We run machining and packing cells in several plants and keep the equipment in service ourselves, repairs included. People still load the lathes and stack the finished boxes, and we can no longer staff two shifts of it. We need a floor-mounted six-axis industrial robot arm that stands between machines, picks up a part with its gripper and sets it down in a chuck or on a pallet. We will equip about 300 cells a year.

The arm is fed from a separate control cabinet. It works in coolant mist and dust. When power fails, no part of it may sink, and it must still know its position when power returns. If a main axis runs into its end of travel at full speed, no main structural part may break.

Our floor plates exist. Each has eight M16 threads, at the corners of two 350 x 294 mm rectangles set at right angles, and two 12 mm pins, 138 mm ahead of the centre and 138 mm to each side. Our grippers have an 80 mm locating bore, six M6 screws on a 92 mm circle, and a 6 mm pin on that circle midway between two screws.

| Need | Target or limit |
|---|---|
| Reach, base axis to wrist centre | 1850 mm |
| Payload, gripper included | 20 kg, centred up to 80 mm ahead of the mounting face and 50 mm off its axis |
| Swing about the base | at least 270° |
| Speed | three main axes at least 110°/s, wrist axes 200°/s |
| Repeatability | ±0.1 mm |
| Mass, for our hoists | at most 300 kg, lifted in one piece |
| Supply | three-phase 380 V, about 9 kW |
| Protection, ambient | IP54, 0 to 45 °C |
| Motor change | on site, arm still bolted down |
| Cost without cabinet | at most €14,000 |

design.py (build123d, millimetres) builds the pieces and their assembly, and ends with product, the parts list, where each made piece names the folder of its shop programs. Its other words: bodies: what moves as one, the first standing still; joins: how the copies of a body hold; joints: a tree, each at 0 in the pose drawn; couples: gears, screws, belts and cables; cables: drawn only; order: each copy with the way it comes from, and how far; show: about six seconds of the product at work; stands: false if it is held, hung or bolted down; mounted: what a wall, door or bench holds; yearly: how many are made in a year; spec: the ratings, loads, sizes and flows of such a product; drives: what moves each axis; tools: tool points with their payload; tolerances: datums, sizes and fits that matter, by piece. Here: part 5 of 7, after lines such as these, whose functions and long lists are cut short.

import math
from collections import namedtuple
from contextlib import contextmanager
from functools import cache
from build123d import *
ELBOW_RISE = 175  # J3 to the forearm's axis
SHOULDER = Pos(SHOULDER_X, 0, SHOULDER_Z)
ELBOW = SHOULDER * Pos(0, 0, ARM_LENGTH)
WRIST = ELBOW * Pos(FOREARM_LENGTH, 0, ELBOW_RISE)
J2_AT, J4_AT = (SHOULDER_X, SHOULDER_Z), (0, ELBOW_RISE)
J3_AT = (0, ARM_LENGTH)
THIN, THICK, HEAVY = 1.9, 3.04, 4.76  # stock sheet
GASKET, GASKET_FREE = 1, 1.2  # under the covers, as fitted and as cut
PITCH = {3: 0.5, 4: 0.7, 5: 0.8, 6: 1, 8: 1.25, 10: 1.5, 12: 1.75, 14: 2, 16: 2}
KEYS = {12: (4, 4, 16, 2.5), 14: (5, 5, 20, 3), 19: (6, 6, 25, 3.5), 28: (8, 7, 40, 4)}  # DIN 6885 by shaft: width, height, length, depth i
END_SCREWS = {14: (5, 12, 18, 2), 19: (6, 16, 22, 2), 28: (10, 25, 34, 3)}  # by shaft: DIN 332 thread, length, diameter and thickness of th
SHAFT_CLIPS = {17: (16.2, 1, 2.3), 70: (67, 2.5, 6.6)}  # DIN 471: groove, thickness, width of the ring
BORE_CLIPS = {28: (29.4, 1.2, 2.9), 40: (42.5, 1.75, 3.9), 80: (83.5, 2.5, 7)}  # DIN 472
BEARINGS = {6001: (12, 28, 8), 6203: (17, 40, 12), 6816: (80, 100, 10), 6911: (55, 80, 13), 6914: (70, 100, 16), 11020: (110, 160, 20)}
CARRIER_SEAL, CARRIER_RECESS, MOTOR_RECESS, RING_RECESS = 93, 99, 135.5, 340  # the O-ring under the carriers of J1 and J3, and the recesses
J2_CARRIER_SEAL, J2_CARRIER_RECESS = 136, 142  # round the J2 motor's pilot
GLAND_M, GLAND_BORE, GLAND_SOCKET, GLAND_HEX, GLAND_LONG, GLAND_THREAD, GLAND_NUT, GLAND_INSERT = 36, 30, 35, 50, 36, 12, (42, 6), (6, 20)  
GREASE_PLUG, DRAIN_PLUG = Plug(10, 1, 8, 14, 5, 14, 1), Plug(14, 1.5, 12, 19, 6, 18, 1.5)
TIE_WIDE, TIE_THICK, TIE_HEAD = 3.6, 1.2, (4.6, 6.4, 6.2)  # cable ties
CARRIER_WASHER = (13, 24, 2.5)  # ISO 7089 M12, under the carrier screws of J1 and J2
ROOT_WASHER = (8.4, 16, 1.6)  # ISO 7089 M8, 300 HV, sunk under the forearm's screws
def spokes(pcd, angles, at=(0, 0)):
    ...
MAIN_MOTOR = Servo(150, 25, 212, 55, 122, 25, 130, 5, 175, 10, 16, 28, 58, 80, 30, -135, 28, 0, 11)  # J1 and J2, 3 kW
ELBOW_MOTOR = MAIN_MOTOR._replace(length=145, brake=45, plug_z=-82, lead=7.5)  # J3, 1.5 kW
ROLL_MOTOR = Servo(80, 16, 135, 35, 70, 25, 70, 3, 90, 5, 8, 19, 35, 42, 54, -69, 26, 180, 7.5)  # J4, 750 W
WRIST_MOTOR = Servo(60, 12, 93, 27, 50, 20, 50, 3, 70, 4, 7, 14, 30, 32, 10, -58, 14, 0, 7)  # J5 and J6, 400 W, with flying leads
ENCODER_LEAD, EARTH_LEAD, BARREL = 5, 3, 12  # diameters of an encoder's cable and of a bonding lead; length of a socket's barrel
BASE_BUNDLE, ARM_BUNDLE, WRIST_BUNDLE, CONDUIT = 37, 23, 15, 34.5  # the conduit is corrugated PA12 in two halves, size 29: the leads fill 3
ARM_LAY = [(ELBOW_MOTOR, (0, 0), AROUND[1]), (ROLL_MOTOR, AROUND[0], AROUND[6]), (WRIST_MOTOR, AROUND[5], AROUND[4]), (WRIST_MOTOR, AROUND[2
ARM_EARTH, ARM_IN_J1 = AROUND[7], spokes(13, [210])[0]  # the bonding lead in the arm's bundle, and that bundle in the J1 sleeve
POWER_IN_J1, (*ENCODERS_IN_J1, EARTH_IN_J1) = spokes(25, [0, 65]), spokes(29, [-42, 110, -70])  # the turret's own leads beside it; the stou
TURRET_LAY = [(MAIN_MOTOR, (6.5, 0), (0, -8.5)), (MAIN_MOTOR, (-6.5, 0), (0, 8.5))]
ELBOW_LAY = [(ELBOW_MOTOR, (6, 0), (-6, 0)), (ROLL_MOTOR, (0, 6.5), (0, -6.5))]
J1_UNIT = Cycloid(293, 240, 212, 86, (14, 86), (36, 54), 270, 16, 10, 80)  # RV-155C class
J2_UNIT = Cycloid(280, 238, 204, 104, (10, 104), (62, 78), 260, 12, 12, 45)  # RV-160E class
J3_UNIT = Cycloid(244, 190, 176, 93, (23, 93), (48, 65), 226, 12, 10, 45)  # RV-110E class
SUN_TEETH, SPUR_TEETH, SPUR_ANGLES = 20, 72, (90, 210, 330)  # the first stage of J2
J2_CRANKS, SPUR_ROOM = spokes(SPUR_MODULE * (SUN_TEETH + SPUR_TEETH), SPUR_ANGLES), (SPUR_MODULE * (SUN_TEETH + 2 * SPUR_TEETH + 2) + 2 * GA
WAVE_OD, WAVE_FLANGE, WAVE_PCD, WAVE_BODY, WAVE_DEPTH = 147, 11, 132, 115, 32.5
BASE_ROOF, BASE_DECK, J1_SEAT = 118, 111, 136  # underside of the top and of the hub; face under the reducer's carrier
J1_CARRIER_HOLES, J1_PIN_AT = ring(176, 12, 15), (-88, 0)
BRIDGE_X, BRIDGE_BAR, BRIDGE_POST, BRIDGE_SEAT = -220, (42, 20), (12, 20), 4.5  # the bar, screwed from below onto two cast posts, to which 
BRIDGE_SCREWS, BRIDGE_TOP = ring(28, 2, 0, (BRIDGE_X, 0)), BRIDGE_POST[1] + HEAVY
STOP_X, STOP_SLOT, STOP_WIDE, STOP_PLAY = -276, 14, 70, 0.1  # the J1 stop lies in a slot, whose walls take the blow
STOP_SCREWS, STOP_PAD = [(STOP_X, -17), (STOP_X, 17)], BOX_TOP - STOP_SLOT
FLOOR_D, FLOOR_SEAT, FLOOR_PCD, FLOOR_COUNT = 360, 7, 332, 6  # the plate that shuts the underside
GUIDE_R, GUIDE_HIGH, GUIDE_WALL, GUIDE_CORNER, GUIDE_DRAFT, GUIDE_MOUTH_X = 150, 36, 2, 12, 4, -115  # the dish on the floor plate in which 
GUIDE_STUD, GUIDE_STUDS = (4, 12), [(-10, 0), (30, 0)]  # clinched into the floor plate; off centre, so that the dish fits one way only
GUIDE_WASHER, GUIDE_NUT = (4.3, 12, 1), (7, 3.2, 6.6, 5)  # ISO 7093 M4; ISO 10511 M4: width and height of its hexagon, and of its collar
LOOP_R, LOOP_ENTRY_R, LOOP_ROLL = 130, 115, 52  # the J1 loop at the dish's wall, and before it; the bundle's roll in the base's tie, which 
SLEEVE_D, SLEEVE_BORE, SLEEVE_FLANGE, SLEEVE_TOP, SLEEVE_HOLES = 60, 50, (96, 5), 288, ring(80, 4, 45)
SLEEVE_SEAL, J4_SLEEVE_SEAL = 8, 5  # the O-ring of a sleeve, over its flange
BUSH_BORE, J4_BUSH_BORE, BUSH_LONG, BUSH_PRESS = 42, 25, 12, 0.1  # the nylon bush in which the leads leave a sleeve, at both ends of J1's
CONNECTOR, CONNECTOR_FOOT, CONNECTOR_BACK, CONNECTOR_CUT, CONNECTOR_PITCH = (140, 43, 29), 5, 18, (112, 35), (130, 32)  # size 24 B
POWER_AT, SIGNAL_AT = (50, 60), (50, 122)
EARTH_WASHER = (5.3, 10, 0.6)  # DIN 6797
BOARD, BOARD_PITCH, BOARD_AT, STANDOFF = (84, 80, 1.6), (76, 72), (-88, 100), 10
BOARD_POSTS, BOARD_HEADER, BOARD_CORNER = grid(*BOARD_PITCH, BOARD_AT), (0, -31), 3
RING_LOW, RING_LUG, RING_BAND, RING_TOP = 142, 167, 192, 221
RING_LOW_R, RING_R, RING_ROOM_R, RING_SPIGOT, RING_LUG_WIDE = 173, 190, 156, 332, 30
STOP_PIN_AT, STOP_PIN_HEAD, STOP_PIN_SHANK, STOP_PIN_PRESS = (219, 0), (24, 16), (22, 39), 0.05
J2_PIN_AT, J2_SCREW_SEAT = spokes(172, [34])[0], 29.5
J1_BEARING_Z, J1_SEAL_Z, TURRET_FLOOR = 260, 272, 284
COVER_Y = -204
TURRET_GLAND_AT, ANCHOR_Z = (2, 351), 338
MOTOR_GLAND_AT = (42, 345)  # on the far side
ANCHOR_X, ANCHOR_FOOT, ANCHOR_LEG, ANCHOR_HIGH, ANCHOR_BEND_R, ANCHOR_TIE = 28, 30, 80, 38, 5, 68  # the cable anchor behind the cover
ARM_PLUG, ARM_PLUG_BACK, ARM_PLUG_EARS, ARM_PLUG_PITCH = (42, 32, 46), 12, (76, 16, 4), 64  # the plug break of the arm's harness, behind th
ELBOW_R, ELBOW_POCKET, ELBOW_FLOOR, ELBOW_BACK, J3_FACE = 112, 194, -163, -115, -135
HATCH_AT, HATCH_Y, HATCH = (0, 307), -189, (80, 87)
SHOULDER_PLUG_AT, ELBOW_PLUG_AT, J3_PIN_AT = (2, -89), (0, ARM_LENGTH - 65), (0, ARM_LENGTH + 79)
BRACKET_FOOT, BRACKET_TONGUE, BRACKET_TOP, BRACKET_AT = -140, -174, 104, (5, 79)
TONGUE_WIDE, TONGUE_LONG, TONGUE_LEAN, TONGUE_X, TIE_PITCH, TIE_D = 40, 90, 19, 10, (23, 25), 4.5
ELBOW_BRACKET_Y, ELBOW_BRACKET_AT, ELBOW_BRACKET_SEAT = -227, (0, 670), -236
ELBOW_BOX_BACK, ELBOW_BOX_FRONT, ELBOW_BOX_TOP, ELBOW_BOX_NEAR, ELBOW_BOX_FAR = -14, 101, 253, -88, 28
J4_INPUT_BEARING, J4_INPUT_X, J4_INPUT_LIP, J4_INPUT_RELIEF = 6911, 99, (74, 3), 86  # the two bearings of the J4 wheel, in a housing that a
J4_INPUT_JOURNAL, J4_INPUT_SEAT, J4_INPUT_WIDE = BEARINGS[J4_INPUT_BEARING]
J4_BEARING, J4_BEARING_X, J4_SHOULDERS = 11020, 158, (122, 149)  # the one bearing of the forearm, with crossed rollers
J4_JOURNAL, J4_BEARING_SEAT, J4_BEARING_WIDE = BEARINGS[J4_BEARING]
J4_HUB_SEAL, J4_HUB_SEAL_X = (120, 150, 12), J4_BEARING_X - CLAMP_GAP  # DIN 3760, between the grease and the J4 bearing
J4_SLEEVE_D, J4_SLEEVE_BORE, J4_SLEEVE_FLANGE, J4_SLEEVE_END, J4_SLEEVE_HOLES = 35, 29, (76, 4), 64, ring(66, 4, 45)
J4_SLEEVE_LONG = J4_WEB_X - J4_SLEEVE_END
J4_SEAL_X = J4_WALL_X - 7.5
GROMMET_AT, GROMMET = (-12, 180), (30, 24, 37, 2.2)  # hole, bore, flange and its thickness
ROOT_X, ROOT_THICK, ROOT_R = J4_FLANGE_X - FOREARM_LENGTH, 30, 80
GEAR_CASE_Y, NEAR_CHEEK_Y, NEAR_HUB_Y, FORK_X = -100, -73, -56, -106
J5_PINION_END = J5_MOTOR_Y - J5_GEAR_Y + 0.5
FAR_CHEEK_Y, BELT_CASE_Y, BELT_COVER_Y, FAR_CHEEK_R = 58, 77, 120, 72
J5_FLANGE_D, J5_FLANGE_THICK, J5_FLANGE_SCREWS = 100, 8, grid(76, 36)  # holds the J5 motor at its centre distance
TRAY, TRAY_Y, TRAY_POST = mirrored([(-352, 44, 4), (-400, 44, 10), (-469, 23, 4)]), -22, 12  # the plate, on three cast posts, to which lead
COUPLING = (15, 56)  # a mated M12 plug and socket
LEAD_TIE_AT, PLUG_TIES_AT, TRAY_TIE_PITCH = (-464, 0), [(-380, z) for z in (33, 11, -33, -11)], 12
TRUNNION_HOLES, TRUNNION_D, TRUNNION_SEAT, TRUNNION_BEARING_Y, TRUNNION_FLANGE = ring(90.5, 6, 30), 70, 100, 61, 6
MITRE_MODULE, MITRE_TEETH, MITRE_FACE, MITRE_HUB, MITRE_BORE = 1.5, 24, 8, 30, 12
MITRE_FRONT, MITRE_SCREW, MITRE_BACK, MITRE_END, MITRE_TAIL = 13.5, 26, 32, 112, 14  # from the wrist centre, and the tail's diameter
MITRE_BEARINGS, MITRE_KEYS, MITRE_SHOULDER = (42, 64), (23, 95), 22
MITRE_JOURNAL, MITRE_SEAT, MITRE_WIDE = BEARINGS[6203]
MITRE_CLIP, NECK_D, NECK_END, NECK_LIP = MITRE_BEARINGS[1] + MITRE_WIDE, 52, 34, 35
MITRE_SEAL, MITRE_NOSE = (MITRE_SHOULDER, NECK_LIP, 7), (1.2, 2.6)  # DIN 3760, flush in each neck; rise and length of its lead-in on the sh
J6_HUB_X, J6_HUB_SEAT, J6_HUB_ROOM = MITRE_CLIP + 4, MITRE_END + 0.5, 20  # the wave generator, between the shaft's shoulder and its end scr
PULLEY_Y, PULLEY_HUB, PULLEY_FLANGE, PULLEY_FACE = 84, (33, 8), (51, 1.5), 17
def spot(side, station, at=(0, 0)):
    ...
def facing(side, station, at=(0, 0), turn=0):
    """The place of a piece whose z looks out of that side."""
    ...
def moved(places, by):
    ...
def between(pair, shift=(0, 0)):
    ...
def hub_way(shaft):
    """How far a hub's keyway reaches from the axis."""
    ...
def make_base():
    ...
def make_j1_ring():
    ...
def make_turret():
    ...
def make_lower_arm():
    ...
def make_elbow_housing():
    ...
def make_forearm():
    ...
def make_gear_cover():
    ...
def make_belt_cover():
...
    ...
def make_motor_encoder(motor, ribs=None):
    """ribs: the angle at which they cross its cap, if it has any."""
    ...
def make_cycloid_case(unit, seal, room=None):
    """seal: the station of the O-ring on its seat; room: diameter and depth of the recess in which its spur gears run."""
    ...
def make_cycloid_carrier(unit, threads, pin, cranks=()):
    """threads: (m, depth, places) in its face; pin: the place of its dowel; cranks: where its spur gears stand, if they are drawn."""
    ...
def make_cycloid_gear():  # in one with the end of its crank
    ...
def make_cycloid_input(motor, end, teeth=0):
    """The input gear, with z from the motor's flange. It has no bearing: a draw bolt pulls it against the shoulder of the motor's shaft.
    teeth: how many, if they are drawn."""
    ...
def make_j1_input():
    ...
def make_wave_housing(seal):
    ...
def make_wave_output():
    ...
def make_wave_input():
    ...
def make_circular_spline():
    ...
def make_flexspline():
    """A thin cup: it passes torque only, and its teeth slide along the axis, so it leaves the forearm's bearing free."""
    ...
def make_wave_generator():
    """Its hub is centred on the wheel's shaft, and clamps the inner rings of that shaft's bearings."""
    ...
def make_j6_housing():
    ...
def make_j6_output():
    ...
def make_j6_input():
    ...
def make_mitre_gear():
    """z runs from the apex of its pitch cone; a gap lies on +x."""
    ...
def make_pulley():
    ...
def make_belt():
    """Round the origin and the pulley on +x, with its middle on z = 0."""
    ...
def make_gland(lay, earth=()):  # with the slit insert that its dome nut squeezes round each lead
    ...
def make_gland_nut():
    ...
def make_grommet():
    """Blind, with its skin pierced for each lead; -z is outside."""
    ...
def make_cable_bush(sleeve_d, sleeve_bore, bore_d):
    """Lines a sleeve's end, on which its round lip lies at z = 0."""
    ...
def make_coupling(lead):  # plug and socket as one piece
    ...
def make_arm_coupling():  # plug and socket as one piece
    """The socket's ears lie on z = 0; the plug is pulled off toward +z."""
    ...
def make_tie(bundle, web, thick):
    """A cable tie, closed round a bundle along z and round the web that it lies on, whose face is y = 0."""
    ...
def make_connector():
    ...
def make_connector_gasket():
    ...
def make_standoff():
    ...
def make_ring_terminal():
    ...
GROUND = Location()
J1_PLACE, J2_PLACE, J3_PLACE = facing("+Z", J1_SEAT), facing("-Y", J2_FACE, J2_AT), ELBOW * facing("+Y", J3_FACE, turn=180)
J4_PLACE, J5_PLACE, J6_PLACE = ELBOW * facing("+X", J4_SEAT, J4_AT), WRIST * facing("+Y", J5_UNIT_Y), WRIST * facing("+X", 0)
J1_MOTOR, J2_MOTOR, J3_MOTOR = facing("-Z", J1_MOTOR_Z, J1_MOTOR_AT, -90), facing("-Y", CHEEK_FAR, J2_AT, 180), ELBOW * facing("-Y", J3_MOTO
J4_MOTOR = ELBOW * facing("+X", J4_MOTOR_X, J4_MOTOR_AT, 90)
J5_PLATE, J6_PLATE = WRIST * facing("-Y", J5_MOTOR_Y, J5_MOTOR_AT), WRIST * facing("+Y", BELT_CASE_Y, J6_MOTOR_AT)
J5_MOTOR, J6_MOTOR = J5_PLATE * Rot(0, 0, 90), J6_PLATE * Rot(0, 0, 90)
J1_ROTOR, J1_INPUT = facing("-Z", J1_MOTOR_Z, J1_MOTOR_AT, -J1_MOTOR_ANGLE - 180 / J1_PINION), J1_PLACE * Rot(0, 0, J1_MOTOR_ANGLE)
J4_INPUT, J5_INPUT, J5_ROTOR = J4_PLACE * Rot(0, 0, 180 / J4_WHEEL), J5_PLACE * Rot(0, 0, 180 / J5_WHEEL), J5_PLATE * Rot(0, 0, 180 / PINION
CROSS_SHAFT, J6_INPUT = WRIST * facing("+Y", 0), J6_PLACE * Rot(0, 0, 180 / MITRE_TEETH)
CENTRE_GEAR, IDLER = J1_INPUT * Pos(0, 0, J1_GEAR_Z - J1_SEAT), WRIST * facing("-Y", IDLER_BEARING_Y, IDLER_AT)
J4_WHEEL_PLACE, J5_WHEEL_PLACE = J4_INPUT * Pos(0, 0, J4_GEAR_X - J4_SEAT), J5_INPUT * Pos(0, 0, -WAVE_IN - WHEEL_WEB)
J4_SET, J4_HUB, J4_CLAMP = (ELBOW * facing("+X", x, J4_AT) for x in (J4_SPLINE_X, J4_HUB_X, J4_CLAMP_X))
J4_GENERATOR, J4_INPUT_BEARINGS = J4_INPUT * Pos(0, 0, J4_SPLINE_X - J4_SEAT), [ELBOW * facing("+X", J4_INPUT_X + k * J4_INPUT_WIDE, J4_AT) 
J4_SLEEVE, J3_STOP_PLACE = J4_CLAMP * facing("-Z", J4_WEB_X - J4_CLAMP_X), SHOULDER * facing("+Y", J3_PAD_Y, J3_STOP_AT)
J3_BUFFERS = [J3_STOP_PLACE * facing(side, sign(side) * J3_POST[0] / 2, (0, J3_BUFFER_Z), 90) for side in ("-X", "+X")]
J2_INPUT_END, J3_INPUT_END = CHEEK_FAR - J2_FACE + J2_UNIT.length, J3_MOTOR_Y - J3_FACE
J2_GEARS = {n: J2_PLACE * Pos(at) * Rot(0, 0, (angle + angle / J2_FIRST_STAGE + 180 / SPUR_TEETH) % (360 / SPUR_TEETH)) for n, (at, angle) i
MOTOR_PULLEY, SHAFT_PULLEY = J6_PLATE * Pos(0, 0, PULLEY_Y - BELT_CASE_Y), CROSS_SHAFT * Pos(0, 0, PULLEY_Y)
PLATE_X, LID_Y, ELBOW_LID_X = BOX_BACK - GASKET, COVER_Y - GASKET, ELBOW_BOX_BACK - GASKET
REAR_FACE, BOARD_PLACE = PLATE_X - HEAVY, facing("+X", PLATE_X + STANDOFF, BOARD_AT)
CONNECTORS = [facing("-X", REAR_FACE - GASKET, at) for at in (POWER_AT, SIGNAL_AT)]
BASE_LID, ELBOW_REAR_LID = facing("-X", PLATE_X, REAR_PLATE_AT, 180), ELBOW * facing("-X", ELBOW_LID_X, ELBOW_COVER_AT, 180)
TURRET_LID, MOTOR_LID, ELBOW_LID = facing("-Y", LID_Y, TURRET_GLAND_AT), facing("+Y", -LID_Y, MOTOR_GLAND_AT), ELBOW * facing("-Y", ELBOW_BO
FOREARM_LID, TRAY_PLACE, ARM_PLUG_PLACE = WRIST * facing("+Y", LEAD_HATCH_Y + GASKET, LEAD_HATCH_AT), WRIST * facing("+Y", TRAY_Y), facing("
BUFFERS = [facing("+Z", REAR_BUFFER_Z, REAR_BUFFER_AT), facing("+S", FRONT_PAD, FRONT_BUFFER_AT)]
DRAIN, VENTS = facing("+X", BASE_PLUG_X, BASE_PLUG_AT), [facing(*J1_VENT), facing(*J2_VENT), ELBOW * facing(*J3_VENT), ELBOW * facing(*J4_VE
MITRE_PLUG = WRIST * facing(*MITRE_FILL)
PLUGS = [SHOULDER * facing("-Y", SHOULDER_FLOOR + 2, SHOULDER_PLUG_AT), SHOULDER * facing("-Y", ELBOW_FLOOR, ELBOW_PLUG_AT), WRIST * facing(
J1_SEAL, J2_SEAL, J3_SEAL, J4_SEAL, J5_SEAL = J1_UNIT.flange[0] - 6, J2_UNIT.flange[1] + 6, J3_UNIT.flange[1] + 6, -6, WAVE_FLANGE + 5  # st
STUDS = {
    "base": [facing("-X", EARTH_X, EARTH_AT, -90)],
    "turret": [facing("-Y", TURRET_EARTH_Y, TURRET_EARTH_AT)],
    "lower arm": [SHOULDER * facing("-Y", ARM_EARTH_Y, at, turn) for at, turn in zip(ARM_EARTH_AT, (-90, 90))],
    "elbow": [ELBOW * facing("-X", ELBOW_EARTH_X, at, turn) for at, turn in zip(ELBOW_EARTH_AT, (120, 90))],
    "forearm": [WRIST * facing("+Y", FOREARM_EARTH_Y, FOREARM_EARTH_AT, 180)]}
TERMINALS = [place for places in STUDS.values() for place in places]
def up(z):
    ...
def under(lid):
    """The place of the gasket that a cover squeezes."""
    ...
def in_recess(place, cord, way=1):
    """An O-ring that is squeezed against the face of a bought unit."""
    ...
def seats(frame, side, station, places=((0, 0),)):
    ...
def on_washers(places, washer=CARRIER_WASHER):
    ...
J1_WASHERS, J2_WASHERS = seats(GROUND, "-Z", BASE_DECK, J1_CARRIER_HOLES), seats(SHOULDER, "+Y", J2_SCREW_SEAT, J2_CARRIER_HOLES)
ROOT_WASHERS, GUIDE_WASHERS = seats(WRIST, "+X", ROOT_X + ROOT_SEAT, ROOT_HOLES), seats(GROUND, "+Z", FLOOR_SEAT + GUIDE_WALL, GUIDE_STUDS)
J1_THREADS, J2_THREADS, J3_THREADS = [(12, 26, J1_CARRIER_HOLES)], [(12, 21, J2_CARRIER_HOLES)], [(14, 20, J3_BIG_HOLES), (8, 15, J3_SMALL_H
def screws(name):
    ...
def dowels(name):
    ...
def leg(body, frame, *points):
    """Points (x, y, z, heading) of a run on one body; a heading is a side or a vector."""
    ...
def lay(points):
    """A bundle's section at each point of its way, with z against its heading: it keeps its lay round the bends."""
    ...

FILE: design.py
def turned_to(points, place):
    """A gland's place, turned to the lay in which a bundle arrives."""
    *_, section = lay(points)
    return Plane(place.position, x_dir=section.y_dir.cross(place.z_axis.direction), z_dir=place.z_axis.direction).location


def strand(*runs):
    """The points of one lead along runs of (points, its place in that run's bundle)."""
    points, places = zip(*[(point, at) for run, at in runs for point in run])
    return [(body, section.from_local_coords(at), way) for (body, _, way), section, at in zip(points, lay(points), places)]


def cable(d, finish, *runs):
    return {"d": d, "finish": finish, "through": [[body, [round(c, 1) for c in at], [round(c, 3) for c in way]] for body, at, way in strand(*runs)]}


def mouth(body, frame, motor, which):
    """Where a lead enters its socket; its plug has a cable clamp of its own."""
    place, _, _, wide = sockets(motor)[which]
    tip = frame * place * Pos(0, wide / 2 + BARREL, 0)
    return [(body, tip.position, -tip.y_axis.direction)]


def barrel(body, k, way):
    """Where a bonding lead enters an earth terminal (way -1) or leaves it (1)."""
    place = STUDS[body][k]
    return [(body, (place * Pos(20, 0, 2.9)).position, place.x_axis.direction * way)], MIDDLE


def tied(body, tie, bundle, lean=0, run=0):
    """A bundle's point in its tie, which it crosses at that lean, or that run farther on."""
    place = tie * Pos(0, bundle / 2) * Rot(0, lean, 0) * up(run)
    return body, place.position, place.z_axis.direction


def on_tongue(ties, lean):
    """A conduit lies straight from before a tongue's first tie to past its last."""
    return [tied("lower arm", ties[0], CONDUIT, lean, -CONDUIT_END), tied("lower arm", ties[-1], CONDUIT, lean, CONDUIT_END)]


def tongue_ties(holes, y, shift=(0, 0)):
    """A tie through each pair of a tongue's holes, from the lowest up."""
    middles = sorted((between(holes[k:k + 2], shift) for k in range(0, len(holes), 2)), key=lambda at: at[1])
    return [SHOULDER * facing("+Z", z, (x, y)) for x, z in middles]


def through_gland(body, lid, way, *stations):
    """A bundle on a gland's axis, on its way out (1) or in (-1)."""
    return [(body, (lid * up(z)).position, lid.z_axis.direction * way) for z in stations]


BASE_TIE, TURRET_TIE = facing("+X", BRIDGE_X, (0, BRIDGE_TOP)), facing("-Y", LID_Y + ANCHOR_TIE, (ANCHOR_X, ANCHOR_Z), 90)
SHOULDER_TIES, ELBOW_TIES = tongue_ties(shoulder_bracket_faces()[1][1][:4], BRACKET_TONGUE + THIN), tongue_ties(elbow_tongue()[1], ELBOW_BRACKET_Y + THICK, ELBOW_BRACKET_AT)
LEAD_TIE, *PLUG_TIES = [WRIST * facing("+X", x, (TRAY_Y + THIN, z), -90) for x, z in (LEAD_TIE_AT, *PLUG_TIES_AT)]
TIE_WEB, PINS_X, MIDDLE, BUNDLE_Z = TIE_PITCH[0] - TIE_THICK, REAR_FACE - GASKET + CONNECTOR_BACK, (0, 0), BRIDGE_TOP + BASE_BUNDLE / 2
GLAND_SEAT, GLAND_MOUTH, CONDUIT_END = THIN + GLAND_INSERT[1], THIN + GLAND_LONG + 4, 10  # a conduit ends on a gland's insert, and just past its last tie
# The J1 loop. From the base's tie the leads run once round J1 in the guide, like a clock spring, and climb into the sleeve. Nothing holds them between that tie and the
# turret's coupling and gland: they lie greased in a loose braid, and turn and slide in it and in both bushes. Each takes J1's whole range on a free length of 1100 or more.
# They are PUR robot cable, rated for a torsion of 360 degrees a metre each way, and are tied with J1 at zero.
LOOP_Z, LOOP_ENTRY_X = FLOOR_SEAT + GUIDE_WALL + BASE_BUNDLE / 2, LOOP_R - LOOP_ENTRY_R
J1_LOOP = leg("base", GROUND, (BRIDGE_X - 16, 0, BUNDLE_Z, "+X"), (BRIDGE_X + 4, 0, BUNDLE_Z, "+X"), (-120, 38, 37, (0.77, 0.64, -0.08)), (-50, 96, 31, (0.85, 0.53, -0.06)),
              (LOOP_ENTRY_X, LOOP_ENTRY_R, LOOP_Z, "+X"), *[(x + LOOP_ENTRY_X, y, LOOP_Z, (y, -x, 0)) for x, y in spokes(2 * LOOP_ENTRY_R, [45])],
              *[(x, y, LOOP_Z, (y, -x, 0)) for x, y in spokes(2 * LOOP_R, [0, -45, -90])])
J1_CLIMB = leg("base", GROUND, (-58, -110, LOOP_Z, (-0.75, 0.66, 0)), (-79, -54, 29, (0.14, 0.98, 0.11)), (-44, -6, 51, (0.74, 0.39, 0.55)), (0, 0, BASE_DECK + 10, "+Z"))
UP_J1 = J1_LOOP + J1_CLIMB + leg("turret", GROUND, (0, 0, SLEEVE_TOP, "+Z"))
TO_MOTOR_GLAND = leg("turret", GROUND, (MOTOR_GLAND_AT[0] - 8, 52, MOTOR_GLAND_AT[1] + 2, (0.3, 1, 0.1)), (MOTOR_GLAND_AT[0], 120, MOTOR_GLAND_AT[1], "+Y"), (MOTOR_GLAND_AT[0], GLAND_LONG + 4 - COVER_Y, MOTOR_GLAND_AT[1], "+Y"))
TO_MOTORS = leg("turret", GROUND, (46, 298, 402, "+Z"))
IN_ARM_PLUG = [("turret", (ARM_PLUG_PLACE * up(z)).position, ARM_PLUG_PLACE.z_axis.direction) for z in (-ARM_PLUG_BACK, ARM_PLUG[2] - ARM_PLUG_BACK)]
IN_TURRET = [*IN_ARM_PLUG, tied("turret", TURRET_TIE, ARM_BUNDLE), *through_gland("turret", TURRET_LID, 1, -GLAND_THREAD)]
# Each loop lies in conduit, in bends of 110 radius. Its free length (720 at J2, 740 at J3) serves its joint's whole range.
SHOULDER_LOOP = [
    *through_gland("turret", TURRET_LID, 1, GLAND_SEAT, GLAND_MOUTH), *leg("turret", GROUND, (27, -359, 328, (0.57, -0.78, -0.24)), (130, -408, 313, (1, 0.04, 0.04)), (225, -351, 339, (0.44, 0.82, 0.37))),
    *leg("lower arm", SHOULDER, (71, -247, -160, (-0.48, 0.76, 0.44)), (-5, -183, -95, (-0.5, 0.4, 0.77))), *on_tongue(SHOULDER_TIES, TONGUE_LEAN)]
TO_HATCH = leg("lower arm", SHOULDER, (42, -159, 100, (0.65, 0, 0.75)), (58, -157, 150, (-0.2, 0, 1)), (6, -150, 240, (-0.35, 0.05, 1)))
UP_ARM = leg("lower arm", SHOULDER, (-10, -150, 300, "+Z"), (-6, -153, 380, (0.05, -0.1, 1)), (5, -176, 510, (0.05, -0.2, 1)), (16, -200, 630, (0, -0.15, 1)))
ELBOW_LOOP = [
    *on_tongue(ELBOW_TIES, -TONGUE_LEAN), *leg("lower arm", SHOULDER, (-88, -257, 858, (-0.6, -0.65, 0.46)), (-127, -349, 923, (0.07, -0.71, 0.7))),
    *leg("elbow", ELBOW, (-70, -399, 228, (0.77, 0, 0.63)), (28, -349, 268, (0.66, 0.75, -0.03)), (66, -244, 228, (-0.07, 0.85, -0.51))), *through_gland("elbow", ELBOW_LID, -1, GLAND_MOUTH, GLAND_SEAT)]
IN_ELBOW = through_gland("elbow", ELBOW_LID, -1, -GLAND_THREAD)
TO_SHOULDER = [*IN_TURRET, *SHOULDER_LOOP, *TO_HATCH]
TO_ELBOW = [*TO_SHOULDER, *UP_ARM, *ELBOW_LOOP, *IN_ELBOW]
TO_GROMMET = leg("elbow", ELBOW, (ELBOW_BOX_BACK + 3, *GROMMET_AT, "-X"), (ELBOW_BOX_BACK - 7, *GROMMET_AT, "-X"))
UNDER_J4_MOTOR, OVER_J4_MOTOR = leg("elbow", ELBOW, (-57, -10, 146, "-Z"), (-60, 30, 107, "+Y"), (-62, 100, 96, "+Y")), leg("elbow", ELBOW, (-63, -8, 212, (-0.3, 0.45, 1)))
WRIST_LAY = [(0, 3.6), (4.9, 0), (0, -3.6), (-4.9, 0)]  # the four wrist leads, as (y, z) from their bundle's middle
# The forearm's bonding lead hangs in a loop under the other leads in the elbow box, so that it takes J4's twist on as long a free length as they do.
J4_EARTH_LOOP = leg("elbow", ELBOW, (60, -56, 162, "-Z"), (42, -56, 143, "-X"), (14, -28, 146, "+Y"), (14, 4, 163, (0.3, 0.5, 0.8)), (38, 11, 181, "+X"))
COUPLINGS = [place * Pos(0, COUPLING[0] / 2) for place in PLUG_TIES]


def pins(at, k, way="+X"):
    return leg("base", GROUND, (PINS_X, at[0] + 14 * (2 - k), at[1], way)), MIDDLE


def free(body, frame, *points):
    return leg(body, frame, *points), MIDDLE


def to_turret(k, which):
    return [(UP_J1, (POWER_IN_J1, ENCODERS_IN_J1)[which][k]), (TO_MOTOR_GLAND + TO_MOTORS, TURRET_LAY[k][1 + which])]


def up_arm(at, way=TO_ELBOW):
    return [(UP_J1, moved([at], ARM_IN_J1)[0]), (way, at)]


def to_elbow(k, which, outside):
    return [*up_arm(ARM_LAY[k][1 + which]), (TO_GROMMET + outside, ELBOW_LAY[k][1 + which])]


def plugged_in(lead):
    """A lead of the arm's bundle is two, which end on the two sides of the arm coupling."""
    points, k = lead["through"], len(UP_J1) + 2
    return [{**lead, "through": points[:k]}, {**lead, "through": points[k:]}]

def through_j4(y, z):
    return [free("elbow", ELBOW, (34 - y, -30, ELBOW_RISE + z + 3, (0.1, 1, -0.2)), (J4_SLEEVE_END, y, ELBOW_RISE + z, "+X")), free("forearm", WRIST, (ROOT_X, y, z, "+X"))]


def coupling_end(n, way):
    return [("forearm", (COUPLINGS[n] * up(way * COUPLING[1] / 2)).position, Vector(1, 0, 0))], MIDDLE


def to_wrist(n):
    """The harness's side of a wrist lead, as far as its coupling."""
    y, z = WRIST_LAY[n]
    return [*up_arm(ARM_LAY[2 + n // 2][1 + n % 2]), *through_j4(y, z), free("forearm", WRIST, (LEAD_TIE_AT[0], TRAY_Y + THIN + WRIST_BUNDLE / 2 + y, z, "+X")), coupling_end(n, -1)]


# By motor: its body and place, then the runs of its power lead (0) and of its encoder lead (1).
LEADS = [
    (MAIN_MOTOR, "turret", J1_MOTOR, [*to_turret(0, 0), free("turret", GROUND, (20, 225, 470, (-0.3, -1, 0.2)))], [*to_turret(0, 1), free("turret", GROUND, (10, 225, 545, (-0.3, -1, 0.5)))]),
    (MAIN_MOTOR, "turret", J2_MOTOR, [*to_turret(1, 0), free("turret", GROUND, (58, 242, 458, "-Y"))], to_turret(1, 1)),
    (ELBOW_MOTOR, "elbow", J3_MOTOR, to_elbow(0, 0, UNDER_J4_MOTOR), [*to_elbow(0, 1, UNDER_J4_MOTOR), free("elbow", ELBOW, (-60, 175, 90, "+Y"))]),
    (ROLL_MOTOR, "elbow", J4_MOTOR, [*to_elbow(1, 0, OVER_J4_MOTOR), free("elbow", ELBOW, (-56, 44, 236, "+Y"), (-56, 165, 231, "+Y"), (-29, 192, 231, "+X"), (-2, 165, 231, "-Y"))],
     [*to_elbow(1, 1, []), free("elbow", ELBOW, (-62, -24, 198, (-0.7, -0.1, 0.7)), (-80.5, 8, 225, "+Y"))])]
# The wrist motors' flying leads, power and encoder in turn: the motor's place, and the (y, z) at which the lead passes the J6 motor's side.
FLYING_LEADS, FLYING_X = [(J5_MOTOR, (-28, 35)), (J5_MOTOR, (15, 35)), (J6_MOTOR, (19, -35)), (J6_MOTOR, (-26, -35))], -283
WRIST_LEADS = [(WRIST_MOTOR.lead, POWER_AT), (ENCODER_LEAD, SIGNAL_AT)] * 2
EARTH, ABOVE_HATCH = "#9bc11e rubber", strand(*up_arm(ARM_EARTH))[len(UP_J1 + TO_SHOULDER) + 1:]
MOTOR_CABLES = [cable(d, "black rubber", pins(at, k - 1), *runs[which], (mouth(body, frame, motor, which), MIDDLE))
                for k, (motor, body, frame, *runs) in enumerate(LEADS) for which, (d, at) in enumerate(((motor.lead, POWER_AT), (ENCODER_LEAD, SIGNAL_AT)))]
CABLES = [
    *MOTOR_CABLES[:2 * len(TURRET_LAY)],
    *[half for lead in MOTOR_CABLES[2 * len(TURRET_LAY):] for half in plugged_in(lead)],
    *[half for n, (d, at) in enumerate(WRIST_LEADS) for half in plugged_in(cable(d, "black rubber", pins(at, len(LEADS) - 1 + n // 2), *to_wrist(n)))],
    *[cable(WRIST_LEADS[n][0], "black rubber", coupling_end(n, 1), free("forearm", WRIST, (FLYING_X, *past, "+X")), (mouth("forearm", frame, WRIST_MOTOR, n % 2), MIDDLE))
      for n, (frame, past) in enumerate(FLYING_LEADS)],
    cable(5, "grey rubber", free("base", BOARD_PLACE, (BOARD[2] + 9, *BOARD_HEADER, "+X"), (52, 48, -4, (0, 1, 0.6))), pins(SIGNAL_AT, 5, "-X")),
    cable(4, EARTH, barrel("base", 0, 1), free("base", GROUND, (-304, -24, 86, "+X"), (-282, -8, 72, (0, 1, -0.8)), (-308, 8, 60, "-X")), pins(POWER_AT, 5, "-X")),
    cable(EARTH_LEAD, EARTH, pins(POWER_AT, 4.5), (UP_J1, EARTH_IN_J1), free("turret", GROUND, (-36, -48, 322, (-0.2, -1, 0.2)), (-20, -112, 328, "-Y")), barrel("turret", 0, -1)),
    *plugged_in(cable(EARTH_LEAD, EARTH, pins(POWER_AT, 3.5), *up_arm(ARM_EARTH, TO_SHOULDER), barrel("lower arm", 0, -1))),
    cable(EARTH_LEAD, EARTH, barrel("lower arm", 1, 1), (ABOVE_HATCH, MIDDLE), barrel("elbow", 0, -1)),
    cable(EARTH_LEAD, EARTH, barrel("elbow", 1, 1), (J4_EARTH_LOOP, MIDDLE), free("elbow", ELBOW, (J4_SLEEVE_END, 5, ELBOW_RISE + 6, "+X")), through_j4(5, 6)[1], barrel("forearm", 0, -1)),
    *[cable(CONDUIT, "black plastic", (loop, MIDDLE)) for loop in (SHOULDER_LOOP, ELBOW_LOOP)],
    cable(BASE_BUNDLE, "black plastic", (J1_LOOP, MIDDLE))]  # wrap-round PET braid, held by the base's tie only: the leads fill half of it


if __name__ == "__main__":
    main_stator, main_rotor, main_brake, main_encoder = *(make(MAIN_MOTOR) for make in (make_motor_stator, make_motor_rotor, make_motor_brake)), make_motor_encoder(MAIN_MOTOR, ribs=0)
    wrist_stator, wrist_rotor, wrist_brake, wrist_encoder = (make(WRIST_MOTOR) for make in (make_motor_stator, make_motor_rotor, make_motor_brake, make_motor_encoder))
    keys = {shaft: make_key(shaft) for shaft in KEYS}
    wave_seal, input_inner, input_outer = make_o_ring(o_ring_bore(WAVE_BODY, 2), 2), make_inner_ring(J4_INPUT_BEARING), make_outer_ring(J4_INPUT_BEARING)
    carrier_seal, motor_seal, spur_gear = make_o_ring(CARRIER_SEAL, 3), make_o_ring(MAIN_MOTOR.pilot, 2), make_cycloid_gear()
    mitre_shaft, mitre_seal, mitre_gear, spacer, pulley = make_mitre_shaft(), make_shaft_seal(*MITRE_SEAL), make_mitre_gear(), make_bearing_spacer(), make_pulley()
    shaft_inner, shaft_outer, idler_inner, idler_outer = make_inner_ring(6203), make_outer_ring(6203), make_inner_ring(6001), make_outer_ring(6001)
    shaft_clip, bore_clip = make_circlip(MITRE_JOURNAL, SHAFT_CLIPS), make_circlip(MITRE_SEAT, BORE_CLIPS)
    gland, gland_nut, gland_plate, buffer, j3_buffer = make_gland(ARM_LAY, [ARM_EARTH]), make_gland_nut(), make_gland_plate(), make_buffer(), make_j3_buffer()
    connector, standoff, mitre_screw, pulley_screw = make_connector(), make_standoff(), make_set_screw(4, 6), make_set_screw(5, 6)
    connector_gasket, gland_gasket = make_connector_gasket(), make_gland_gasket()
    carrier_washer, root_washer, terminal, lock_washer = make_washer(*CARRIER_WASHER), make_washer(*ROOT_WASHER), make_ring_terminal(), make_toothed_washer(*EARTH_WASHER)
    j1_bush, guide_stud, guide_washer, guide_nut = make_cable_bush(SLEEVE_D, SLEEVE_BORE, BUSH_BORE), make_clinch_stud(*GUIDE_STUD), make_washer(*GUIDE_WASHER), make_lock_nut(GUIDE_STUD[0], *GUIDE_NUT)
    shoulder_tie, elbow_tie = make_tie(CONDUIT, TIE_WEB, THIN), make_tie(CONDUIT, TIE_WEB, THICK)
    power_coupling, encoder_coupling, plug_tie = make_coupling(WRIST_MOTOR.lead), make_coupling(ENCODER_LEAD), make_tie(COUPLING[0], TRAY_TIE_PITCH - TIE_THICK, THIN)
    plug, plug_ring, vent = make_screw_plug(GREASE_PLUG), make_sealing_ring(GREASE_PLUG), make_set_screw(GREASE_PLUG.m, GREASE_PLUG.length)
    shafts, lids, idler_wide = (CROSS_SHAFT, J6_INPUT), (TURRET_LID, MOTOR_LID, ELBOW_LID), BEARINGS[6001][2]
    assembly = Compound(children=[
        make_base(),  # Base-1
        facing("-Z", FLOOR_SEAT) * make_floor_plate(),  # Floor plate-1
        up(FLOOR_SEAT) * make_j1_loop_guide(),  # J1 loop guide-1
        *[place * guide_stud for place in seats(GROUND, "+Z", FLOOR_SEAT - THIN, GUIDE_STUDS)],  # Guide stud
        *[place * guide_washer for place in GUIDE_WASHERS],  # Guide washer
        *[place * guide_nut for place in on_washers(GUIDE_WASHERS, GUIDE_WASHER)],  # Guide lock nut
        facing("+Z", STOP_PAD, (STOP_X, 0)) * make_stop_block(),  # Stop block-1
        under(BASE_LID) * make_base_gasket(),  # Base gasket-1
        BASE_LID * make_connector_plate(),  # Connector plate-1
        *[under(place) * connector_gasket for place in CONNECTORS],  # Connector gasket
        CONNECTORS[0] * connector,  # Power connector-1
        CONNECTORS[1] * connector,  # Encoder connector-1
        *[place * standoff for place in seats(GROUND, "+X", PLATE_X, BOARD_POSTS)],  # Standoff
        BOARD_PLACE * make_battery_board(),  # Battery board-1
        *[place * terminal for place in TERMINALS],  # Earth terminal
        *[place * up(1) * lock_washer for place in TERMINALS],  # Earth lock washer
        *[place * carrier_washer for place in J1_WASHERS + J2_WASHERS],  # Carrier washer
        up(BASE_DECK) * make_j1_sleeve(),  # J1 sleeve-1
        up(SLEEVE_TOP) * j1_bush,  # J1 cable bush-1
        facing("-Z", BASE_DECK - SLEEVE_FLANGE[1]) * j1_bush,  # J1 cable bush-2
        up(BASE_DECK + SLEEVE_SEAL) * make_o_ring(o_ring_bore(SLEEVE_D, 2), 2),  # Sleeve O-ring-1
        DRAIN * make_sealing_ring(DRAIN_PLUG),  # Drain ring-1
        DRAIN * up(DRAIN_PLUG.ring) * make_screw_plug(DRAIN_PLUG),  # Drain plug-1
        *[place * plug_ring for place in PLUGS],  # Plug ring
        *[place * up(GREASE_PLUG.ring) * plug for place in PLUGS],  # Grease plug
        *[place * vent for place in VENTS],  # Vent plug
        MITRE_PLUG * vent,  # Mitre grease plug-1
        *[in_recess(place, 3, -1) * carrier_seal for place in (J1_PLACE, J3_PLACE)],  # Carrier O-ring
        in_recess(J2_PLACE, 3, -1) * make_o_ring(J2_CARRIER_SEAL, 3),  # J2 carrier O-ring-1
        *[in_recess(place, 2) * motor_seal for place in (J1_MOTOR, J2_MOTOR, J3_MOTOR)],  # Motor O-ring
        facing("+Z", BRIDGE_POST[1], (BRIDGE_X, 0)) * make_base_tie_bar(),  # Base tie bar-1
        BASE_TIE * make_tie(BASE_BUNDLE, BRIDGE_BAR[1], HEAVY),  # Base tie-1
        TURRET_TIE * make_tie(ARM_BUNDLE, TIE_WEB, HEAVY),  # Turret tie-1
        *[place * shoulder_tie for place in SHOULDER_TIES],  # Shoulder tie
        *[place * elbow_tie for place in ELBOW_TIES],  # Elbow tie
        LEAD_TIE * make_tie(WRIST_BUNDLE, TRAY_TIE_PITCH - TIE_THICK, THIN),  # Forearm tie-1
        *[place * plug_tie for place in PLUG_TIES],  # Plug tie
        *[place * power_coupling for place in COUPLINGS[::2]],  # Power coupling
        *[place * encoder_coupling for place in COUPLINGS[1::2]],  # Encoder coupling
        ARM_PLUG_PLACE * make_arm_coupling(),  # Arm coupling-1

        J1_PLACE * make_cycloid_carrier(J1_UNIT, J1_THREADS, J1_PIN_AT),  # J1 reducer carrier-1
        J1_PLACE * make_cycloid_case(J1_UNIT, J1_SEAL),  # J1 reducer case-1
        J1_INPUT * make_j1_input(),  # J1 reducer input-1
        J1_PLACE * up(J1_SEAL) * make_o_ring(o_ring_bore(J1_UNIT.body, 3), 3),  # J1 O-ring-1
        CENTRE_GEAR * make_centre_gear(),  # Centre gear-1
        up(J1_BEARING_Z) * make_inner_ring(6816),  # Centre bearing inner ring-1
        up(J1_BEARING_Z) * make_outer_ring(6816),  # Centre bearing outer ring-1
        up((J1_BEARING_Z + BEARINGS[6816][2] + J1_SEAL_Z) / 2) * make_wave_spring(),  # Centre bearing wave spring-1
        facing("-Z", J1_SEAL_Z + 8.5) * make_shaft_seal(SLEEVE_D, 80, 8),  # J1 sleeve seal-1
        make_j1_ring(),  # J1 ring-1
        in_recess(up(RING_TOP), 3) * make_o_ring(RING_SPIGOT, 3),  # Turret O-ring-1
        make_turret(),  # Turret-1
        facing("+Z", RING_TOP, STOP_PIN_AT) * make_j1_stop_pin(),  # J1 stop pin-1
        under(TURRET_LID) * make_turret_gasket(),  # Turret gasket-1
        TURRET_LID * make_turret_cover(),  # Turret cover-1
        facing("-Y", LID_Y, (ANCHOR_X, ANCHOR_Z)) * make_cable_anchor(),  # Cable anchor-1
        *[under(place) * gland_gasket for place in lids[1:]],  # Gland gasket
        *[place * gland_plate for place in lids[1:]],  # Gland plate
        *[turned_to(way, lid) * up(THIN) * gland for way, lid in ((UP_J1 + IN_TURRET, TURRET_LID), (UP_J1 + TO_ELBOW, ELBOW_LID))],  # Conduit gland
        turned_to(UP_J1 + TO_MOTOR_GLAND, MOTOR_LID) * up(THIN) * make_gland(TURRET_LAY),  # Motor gland-1
        *[place * gland_nut for place in lids],  # Gland nut
        *[place * buffer for place in BUFFERS],  # Buffer
        *[place * main_stator for place in (J1_MOTOR, J2_MOTOR)],  # Main motor stator
        *[place * main_rotor for place in (J1_ROTOR, J2_MOTOR)],  # Main motor rotor
        *[place * main_brake for place in (J1_MOTOR, J2_MOTOR)],  # Main motor brake
        *[place * main_encoder for place in (J1_MOTOR, J2_MOTOR)],  # Main motor encoder
        *[place * up(key_z(MAIN_MOTOR)) * keys[MAIN_MOTOR.shaft] for place in (J1_ROTOR, J2_MOTOR, J3_MOTOR)],  # Key 8
        J1_ROTOR * make_j1_pinion(),  # J1 pinion-1
        J1_ROTOR * up(MAIN_MOTOR.out + 0.5) * make_end_washer(MAIN_MOTOR.shaft),  # J1 pinion washer-1

        J2_PLACE * make_cycloid_carrier(J2_UNIT, J2_THREADS, J2_PIN_AT, J2_CRANKS),  # J2 reducer carrier-1
        J2_PLACE * make_cycloid_case(J2_UNIT, J2_SEAL, SPUR_ROOM),  # J2 reducer case-1
        *[place * spur_gear for place in J2_GEARS.values()],  # J2 reducer gear
        J2_MOTOR * make_cycloid_input(MAIN_MOTOR, J2_INPUT_END, SUN_TEETH),  # J2 reducer input-1
        J2_PLACE * up(J2_SEAL) * make_o_ring(o_ring_bore(J2_UNIT.body, 3), 3),  # J2 O-ring-1
        SHOULDER * make_lower_arm(),  # Lower arm-1

        SHOULDER * facing("-Y", BRACKET_FOOT) * make_shoulder_bracket(),  # Shoulder bracket-1
        SHOULDER * facing("-Y", HATCH_Y, HATCH_AT) * make_hatch(),  # Hatch-1
        SHOULDER * facing("-Y", ELBOW_BRACKET_Y + THICK, ELBOW_BRACKET_AT) * make_elbow_bracket(),  # Elbow bracket-1
        ELBOW * facing("-Y", ELBOW_FLOOR) * make_j3_seat_plate(),  # J3 seat plate-1
        J3_STOP_PLACE * make_j3_stop(),  # J3 stop-1
        *[place * j3_buffer for place in J3_BUFFERS],  # J3 buffer

        J3_PLACE * make_cycloid_carrier(J3_UNIT, J3_THREADS, about(J3_AT, [J3_PIN_AT])[0]),  # J3 reducer carrier-1
        J3_PLACE * make_cycloid_case(J3_UNIT, J3_SEAL),  # J3 reducer case-1
        J3_MOTOR * make_cycloid_input(ELBOW_MOTOR, J3_INPUT_END),  # J3 reducer input-1
        J3_PLACE * up(J3_SEAL) * make_o_ring(o_ring_bore(J3_UNIT.body, 3), 3),  # J3 O-ring-1
        J3_MOTOR * make_motor_stator(ELBOW_MOTOR),  # J3 motor stator-1
        J3_MOTOR * make_motor_rotor(ELBOW_MOTOR),  # J3 motor rotor-1
        J3_MOTOR * make_motor_brake(ELBOW_MOTOR),  # J3 motor brake-1
        J3_MOTOR * make_motor_encoder(ELBOW_MOTOR, ribs=90),  # J3 motor encoder-1
        ELBOW * make_elbow_housing(),  # Elbow housing-1
        under(ELBOW_REAR_LID) * make_elbow_gasket(),  # Elbow gasket-1
        ELBOW_REAR_LID * make_elbow_cover(),  # Elbow cover-1
        turned_to(UP_J1 + TO_ELBOW + TO_GROMMET, ELBOW * facing("+X", ELBOW_LID_X - THIN, GROMMET_AT)) * make_grommet(),  # Grommet-1

        J4_PLACE * make_j4_input_housing(),  # J4 input housing-1
        *[place * input_inner for place in J4_INPUT_BEARINGS],  # J4 input bearing inner ring
        *[place * input_outer for place in J4_INPUT_BEARINGS],  # J4 input bearing outer ring
        J4_INPUT_BEARINGS[1] * up(J4_INPUT_WIDE) * make_circlip(J4_INPUT_SEAT, BORE_CLIPS),  # J4 input circlip-1
        J4_SET * make_circular_spline(),  # J4 reducer circular spline-1
        J4_SET * make_flexspline(),  # J4 reducer flexspline-1
        J4_GENERATOR * make_wave_generator(),  # J4 reducer wave generator-1
        *[place * wave_seal for place in (J4_PLACE * up(J4_SEAL), J5_PLACE * up(J5_SEAL))],  # Wave O-ring
        J4_WHEEL_PLACE * make_j4_wheel(),  # J4 wheel-1
        J4_MOTOR * make_motor_stator(ROLL_MOTOR),  # J4 motor stator-1
        J4_MOTOR * make_motor_rotor(ROLL_MOTOR),  # J4 motor rotor-1
        J4_MOTOR * make_motor_brake(ROLL_MOTOR),  # J4 motor brake-1
        J4_MOTOR * make_motor_encoder(ROLL_MOTOR),  # J4 motor encoder-1
        J4_MOTOR * up(key_z(ROLL_MOTOR)) * keys[ROLL_MOTOR.shaft],  # Key 6-1
        J4_MOTOR * make_j4_pinion(),  # J4 pinion-1
        J4_MOTOR * up(ROLL_MOTOR.out + 0.5) * make_end_washer(ROLL_MOTOR.shaft),  # J4 pinion washer-1
        ELBOW * facing("+X", J4_SEAL_X, J4_AT) * make_shaft_seal(J4_SLEEVE_D, 47, 7),  # J4 sleeve seal-1
        J4_CLAMP * up(-J4_BEARING_WIDE) * make_inner_ring(J4_BEARING),  # J4 bearing inner ring-1
        J4_CLAMP * up(-J4_BEARING_WIDE) * make_outer_ring(J4_BEARING),  # J4 bearing outer ring-1
        J4_CLAMP * make_j4_ring(),  # J4 ring-1
        J4_CLAMP * make_j4_flange(),  # J4 flange-1
        J4_HUB * make_j4_hub(),  # J4 hub-1
        ELBOW * facing("-X", J4_HUB_SEAL_X, J4_AT) * make_shaft_seal(*J4_HUB_SEAL),  # J4 hub seal-1
        J4_SLEEVE * make_j4_sleeve(),  # J4 sleeve-1
        J4_SLEEVE * up(J4_SLEEVE_LONG) * make_cable_bush(J4_SLEEVE_D, J4_SLEEVE_BORE, J4_BUSH_BORE),  # J4 cable bush-1
        J4_SLEEVE * up(J4_SLEEVE_SEAL) * make_o_ring(o_ring_bore(J4_SLEEVE_D, 2), 2),  # J4 sleeve O-ring-1

        WRIST * make_forearm(),  # Forearm-1
        *[place * root_washer for place in ROOT_WASHERS],  # Forearm washer
        TRAY_PLACE * make_forearm_tray(),  # Forearm tray-1
        under(FOREARM_LID) * make_forearm_gasket(),  # Forearm gasket-1
        FOREARM_LID * make_forearm_hatch(),  # Forearm hatch-1
        J5_PLACE * make_wave_housing(J5_SEAL),  # J5 reducer housing-1
        J5_PLACE * make_wave_output(),  # J5 reducer output-1
        J5_INPUT * make_wave_input(),  # J5 reducer input-1
        J5_WHEEL_PLACE * make_j5_wheel(),  # J5 wheel-1
        IDLER * make_idler_pin(),  # Idler pin-1
        IDLER * make_idler(),  # Idler-1
        *[IDLER * up(z) * idler_inner for z in (0, idler_wide)],  # Idler bearing inner ring
        *[IDLER * up(z) * idler_outer for z in (0, idler_wide)],  # Idler bearing outer ring
        IDLER * up(2 * idler_wide) * make_circlip(BEARINGS[6001][1], BORE_CLIPS),  # Idler circlip-1
        IDLER * up(2 * idler_wide) * make_washer(6.4, 14, 1.6),  # Idler washer-1
        J5_PLATE * make_j5_motor_flange(),  # J5 motor flange-1
        J5_PLATE * up(J5_FLANGE_THICK / 2) * make_o_ring(o_ring_bore(J5_FLANGE_D, 2), 2),  # J5 flange O-ring-1
        J6_PLATE * make_motor_plate(),  # Motor plate-1
        *[place * wrist_stator for place in (J5_MOTOR, J6_MOTOR)],  # Wrist motor stator
        *[place * wrist_rotor for place in (J5_ROTOR, J6_PLATE)],  # Wrist motor rotor
        *[place * wrist_brake for place in (J5_MOTOR, J6_MOTOR)],  # Wrist motor brake
        *[place * wrist_encoder for place in (J5_MOTOR, J6_MOTOR)],  # Wrist motor encoder
        *[place * keys[MITRE_TAIL] for place in (J5_ROTOR * up(key_z(WRIST_MOTOR)), J6_PLATE * up(key_z(WRIST_MOTOR)), *[shaft * up(MITRE_KEYS[1]) for shaft in shafts])],  # Key 5
        J5_ROTOR * make_j5_pinion(),  # J5 pinion-1
        J5_ROTOR * up(J5_PINION_END) * make_end_washer(WRIST_MOTOR.shaft),  # J5 pinion washer-1
        under(WRIST * facing("-Y", GEAR_CASE_Y - GASKET)) * make_gear_gasket(),  # Gear gasket-1
        WRIST * make_gear_cover(),  # Gear cover-1
        *[place * pulley for place in (MOTOR_PULLEY, SHAFT_PULLEY)],  # Pulley
        *[place * facing("+X", hub_way(MITRE_TAIL) + 5.7, (0, PULLEY_HUB[1] / 2)) * pulley_screw for place in (MOTOR_PULLEY, SHAFT_PULLEY)],  # Pulley set screw
        MOTOR_PULLEY * up(PULLEY_HUB[1] + PULLEY_FLANGE[1] + PULLEY_FACE / 2) * make_belt(),  # Timing belt 5M-1
        under(WRIST * facing("+Y", BELT_CASE_Y + GASKET)) * make_belt_gasket(),  # Belt gasket-1
        WRIST * Pos(0, GASKET, 0) * make_belt_cover(),  # Belt cover-1

        WRIST * make_wrist_body(),  # Wrist body-1
        CROSS_SHAFT * make_trunnion(),  # Trunnion-1
        CROSS_SHAFT * up(TRUNNION_BEARING_Y) * make_inner_ring(6914),  # Trunnion bearing inner ring-1
        CROSS_SHAFT * up(TRUNNION_BEARING_Y) * make_outer_ring(6914),  # Trunnion bearing outer ring-1
        CROSS_SHAFT * up(BELT_CASE_Y) * make_circlip(TRUNNION_D, SHAFT_CLIPS),  # Trunnion circlip-1
        J6_PLACE * make_bearing_housing(),  # Bearing housing-1
        *[shaft * mitre_shaft for shaft in shafts],  # Mitre shaft
        *[shaft * facing("-Z", NECK_END + MITRE_SEAL[2]) * mitre_seal for shaft in shafts],  # Mitre seal
        *[shaft * mitre_gear for shaft in shafts],  # Mitre gear
        *[shaft * up(MITRE_KEYS[0]) * keys[MITRE_BORE] for shaft in shafts],  # Key 4
        *[shaft * facing("+X", hub_way(MITRE_BORE) + 5.7, (0, MITRE_SCREW)) * mitre_screw for shaft in shafts],  # Mitre set screw
        *[shaft * up(z) * shaft_inner for shaft in shafts for z in MITRE_BEARINGS],  # Shaft bearing inner ring
        *[shaft * up(z) * shaft_outer for shaft in shafts for z in MITRE_BEARINGS],  # Shaft bearing outer ring
        *[shaft * up(MITRE_BEARINGS[0] + MITRE_WIDE) * spacer for shaft in shafts],  # Bearing spacer
        *[shaft * up(MITRE_CLIP) * shaft_clip for shaft in shafts],  # Shaft circlip
        *[shaft * up(MITRE_CLIP) * bore_clip for shaft in shafts],  # Bore circlip
        J6_PLACE * make_j6_housing(),  # J6 reducer housing-1
        J6_PLACE * make_j6_output(),  # J6 reducer output-1
        J6_INPUT * make_j6_input(),  # J6 reducer input-1
        J6_INPUT * up(J6_HUB_SEAT) * make_end_washer(MITRE_TAIL),  # J6 input washer-1
        J6_PLACE * make_tool_flange(),  # Tool flange-1

        *screws("J1 carrier screw"),  # J1 carrier screw
        *screws("J1 sleeve screw"),  # J1 sleeve screw
        *screws("Floor plate screw"),  # Floor plate screw
        *screws("Stop block screw"),  # Stop block screw
        *screws("Tie bar screw"),  # Tie bar screw
        *screws("Connector plate screw"),  # Connector plate screw
        *screws("Connector screw"),  # Connector screw
        *screws("Standoff screw"),  # Standoff screw
        *screws("Board screw"),  # Board screw
        *screws("Earth screw"),  # Earth screw
        *screws("J1 case screw"),  # J1 case screw
        *screws("J1 ring screw"),  # J1 ring screw
        *screws("Arm coupling screw"),  # Arm coupling screw
        *screws("J1 motor screw"),  # J1 motor screw
        *screws("Centre gear screw"),  # Centre gear screw
        *screws("J1 pinion screw, thread lock"),  # J1 pinion screw, thread lock
        *screws("Turret cover screw"),  # Turret cover screw
        *screws("Anchor screw"),  # Anchor screw
        *screws("Turret gland screw"),  # Turret gland screw
        *screws("Rear buffer screw"),  # Rear buffer screw
        *screws("Front buffer screw"),  # Front buffer screw
        *screws("Turret earth screw"),  # Turret earth screw
        *screws("J2 carrier screw"),  # J2 carrier screw
        *screws("J2 motor screw"),  # J2 motor screw
        *screws("J2 draw bolt, thread lock"),  # J2 draw bolt, thread lock
        *screws("J2 case screw"),  # J2 case screw
        *screws("Arm earth screw"),  # Arm earth screw
        *screws("J3 stop screw"),  # J3 stop screw
        *screws("J3 buffer screw"),  # J3 buffer screw
        *screws("Shoulder bracket screw, thread lock"),  # Shoulder bracket screw, thread lock
        *screws("Hatch screw, thread lock"),  # Hatch screw, thread lock
        *screws("Elbow bracket screw"),  # Elbow bracket screw
        *screws("J3 large screw"),  # J3 large screw
        *screws("J3 small screw"),  # J3 small screw
        *screws("J3 case screw"),  # J3 case screw
        *screws("J3 motor screw"),  # J3 motor screw
        *screws("J3 draw bolt, thread lock"),  # J3 draw bolt, thread lock
        *screws("Elbow earth screw"),  # Elbow earth screw
        *screws("J4 reducer screw"),  # J4 reducer screw
        *screws("J4 spline screw"),  # J4 spline screw
        *screws("J4 ring screw"),  # J4 ring screw
        *screws("J4 motor screw"),  # J4 motor screw
        *screws("Elbow gland screw"),  # Elbow gland screw
        *screws("Elbow cover screw"),  # Elbow cover screw
        *screws("J4 generator screw"),  # J4 generator screw
        *screws("J4 pinion screw, thread lock"),  # J4 pinion screw, thread lock
        *screws("J4 flexspline screw"),  # J4 flexspline screw
        *screws("J4 sleeve screw"),  # J4 sleeve screw
        *screws("J4 flange screw"),  # J4 flange screw
        *screws("Forearm screw"),  # Forearm screw
        *screws("Forearm tray screw"),  # Forearm tray screw
        *screws("Forearm earth screw"),  # Forearm earth screw
        *screws("Forearm hatch screw"),  # Forearm hatch screw
        *screws("J5 reducer screw"),  # J5 reducer screw
        *screws("Idler screw"),  # Idler screw
        *screws("J5 motor screw"),  # J5 motor screw
        *screws("J6 motor screw"),  # J6 motor screw
        *screws("J5 flange screw"),  # J5 flange screw
        *screws("J6 plate screw"),  # J6 plate screw
        *screws("Gear cover screw"),  # Gear cover screw
        *screws("Gear vent screw"),  # Gear vent screw
        *screws("Belt cover screw"),  # Belt cover screw
        *screws("J5 wheel screw"),  # J5 wheel screw
        *screws("J5 pinion screw, thread lock"),  # J5 pinion screw, thread lock
        *screws("J5 output screw"),  # J5 output screw
        *screws("Trunnion screw"),  # Trunnion screw
        *screws("J6 reducer screw"),  # J6 reducer screw
        *screws("Wrist zero mark"),  # Wrist zero mark
        *screws("Wrist clip screw"),  # Wrist clip screw
        *screws("J6 input screw, thread lock"),  # J6 input screw, thread lock
        *screws("Tool flange screw"),  # Tool flange screw
        *screws("Flange zero mark"),  # Flange zero mark
        *dowels("J1 carrier dowel"),  # J1 carrier dowel
        *dowels("J1 case dowel"),  # J1 case dowel
        *dowels("J1 ring dowel"),  # J1 ring dowel
        *dowels("J2 carrier dowel"),  # J2 carrier dowel
        *dowels("J2 case dowel"),  # J2 case dowel
        *dowels("J3 carrier dowel"),  # J3 carrier dowel
        *dowels("J3 case dowel"),  # J3 case dowel
        *dowels("Forearm dowel"),  # Forearm dowel
        *dowels("Gear cover dowel"),  # Gear cover dowel
    ])


# ================================================================ product
def threads(sets, face=0, way=1, side="Z"):
    """Tapped holes of a bought piece, from sets of (m, depth, places)."""
    return [{"male": False, "d": m, "pitch": PITCH[m], "from": tuple(spot(side, face, at)), "to": tuple(spot(side, face + way * depth, at))} for m, depth, places in sets for at in places]


def made(name, material, finish, **more):
    return {name: {"folder": name.lower().replace(" ", "_"), "material": material, "finish": finish, **more}}


def bought(name, sold_as, material, finish, grams, **more):
    return {name: {"bought": sold_as, "material": material, "finish": finish, "grams": grams, **more}}


def unit(name, sold_as, **parts):
    """The parts of a bought unit, each as (finish, grams) or (finish, grams, threads)."""
    return {f"{name} {part.replace('_', ' ')}": {"bought": sold_as, "material": "steel", "finish": finish, "grams": grams, **({"threads": holes[0]} if holes else {})} for part, (finish, grams, *holes) in parts.items()}


def servo(name, motor, rating, brake, grams, leads=""):
    m, length, *_ = END_SCREWS[motor.shaft]
    return unit(name, f"AC servo motor {rating}, {motor.frame} frame, with 24 V brake {brake} N m and 17-bit absolute encoder{leads}",
                stator=(DARK, grams[0]), rotor=(BRIGHT, grams[1], threads([(m, length, [(0, 0)])], motor.out, -1)), brake=(DARK, grams[2]), encoder=(DARK, grams[3]))


def standard(name, sold_as):
    return {name: {"bought": sold_as}}


def o_ring(name, bore_d, cord):
    return standard(name, f"ORING {bore_d:g}x{cord}")


def shaft_o_ring(name, d, cord):
    return o_ring(name, o_ring_bore(d, cord), cord)


def screw_plug(name, ring_name, size, grams, ring_grams):
    return {**bought(name, f"screw plug DIN908 M{size.m}x{size.pitch}, steel, hexagon socket {size.socket}", "mild steel S235", BLACK, grams, threads=bolt(size.m, size.pitch, 0, -size.length, True)),
            **bought(ring_name, f"flat sealing ring DIN 7603 {size.m} x {size.ring_d} x {size.ring}, copper, for M{size.m}", "copper, annealed", "copper", ring_grams)}


def cable_gland(name, leads):
    return bought(name, f"conduit gland M{GLAND_M} x 1.5 for size 29 conduit, nylon, IP66, with slit NBR insert for {leads} leads", "PA6", "#3a3835 plastic", 52, threads=bolt(GLAND_M, 1.5, 0, -GLAND_THREAD, True))


def cable_bush(name, sleeve_bore, bore_d, grams):
    return bought(name, f"push-in cable bush, nylon, round lip, for a {sleeve_bore} bore, {bore_d} clear", "PA6", "black plastic", grams)


def cable_tie(name, long, web):
    return bought(name, f"cable tie {TIE_WIDE} x {long}, nylon, 180 N, closed over a web of {web}", "pa66", "black plastic", long / 200, flexible=True)


def key(shaft, grams):
    wide, high, long, _ = KEYS[shaft]
    return bought(f"Key {wide}", f"round-ended key to DIN 6885, {wide} x {high} x {long}", "steel C45", BRIGHT, grams)


def end_washer(name, shaft, grams):
    m, _, d, thick = END_SCREWS[shaft]
    return bought(name, f"washer ISO7094 M{m}, {d} x {thick}", "mild steel S235", ZINC, grams)


def circlip(name, d, clips, grams):
    kind = "shaft circlip DIN 471" if clips is SHAFT_CLIPS else "bore circlip DIN 472"
    return bought(name, f"{kind} {d} x {clips[d][1]}", "spring steel", BLACK, grams, flexible=True)


def bolt(d, pitch, start, end, male):
    return [{"male": male, "d": d, "pitch": pitch, "from": [0, 0, start], "to": [0, 0, end]}]


ORANGE, DARK, BLACK, BRIGHT, ZINC = "#ff7d14 paint", "#3a3835 paint", "blackened steel", "bright steel", "zinc steel"
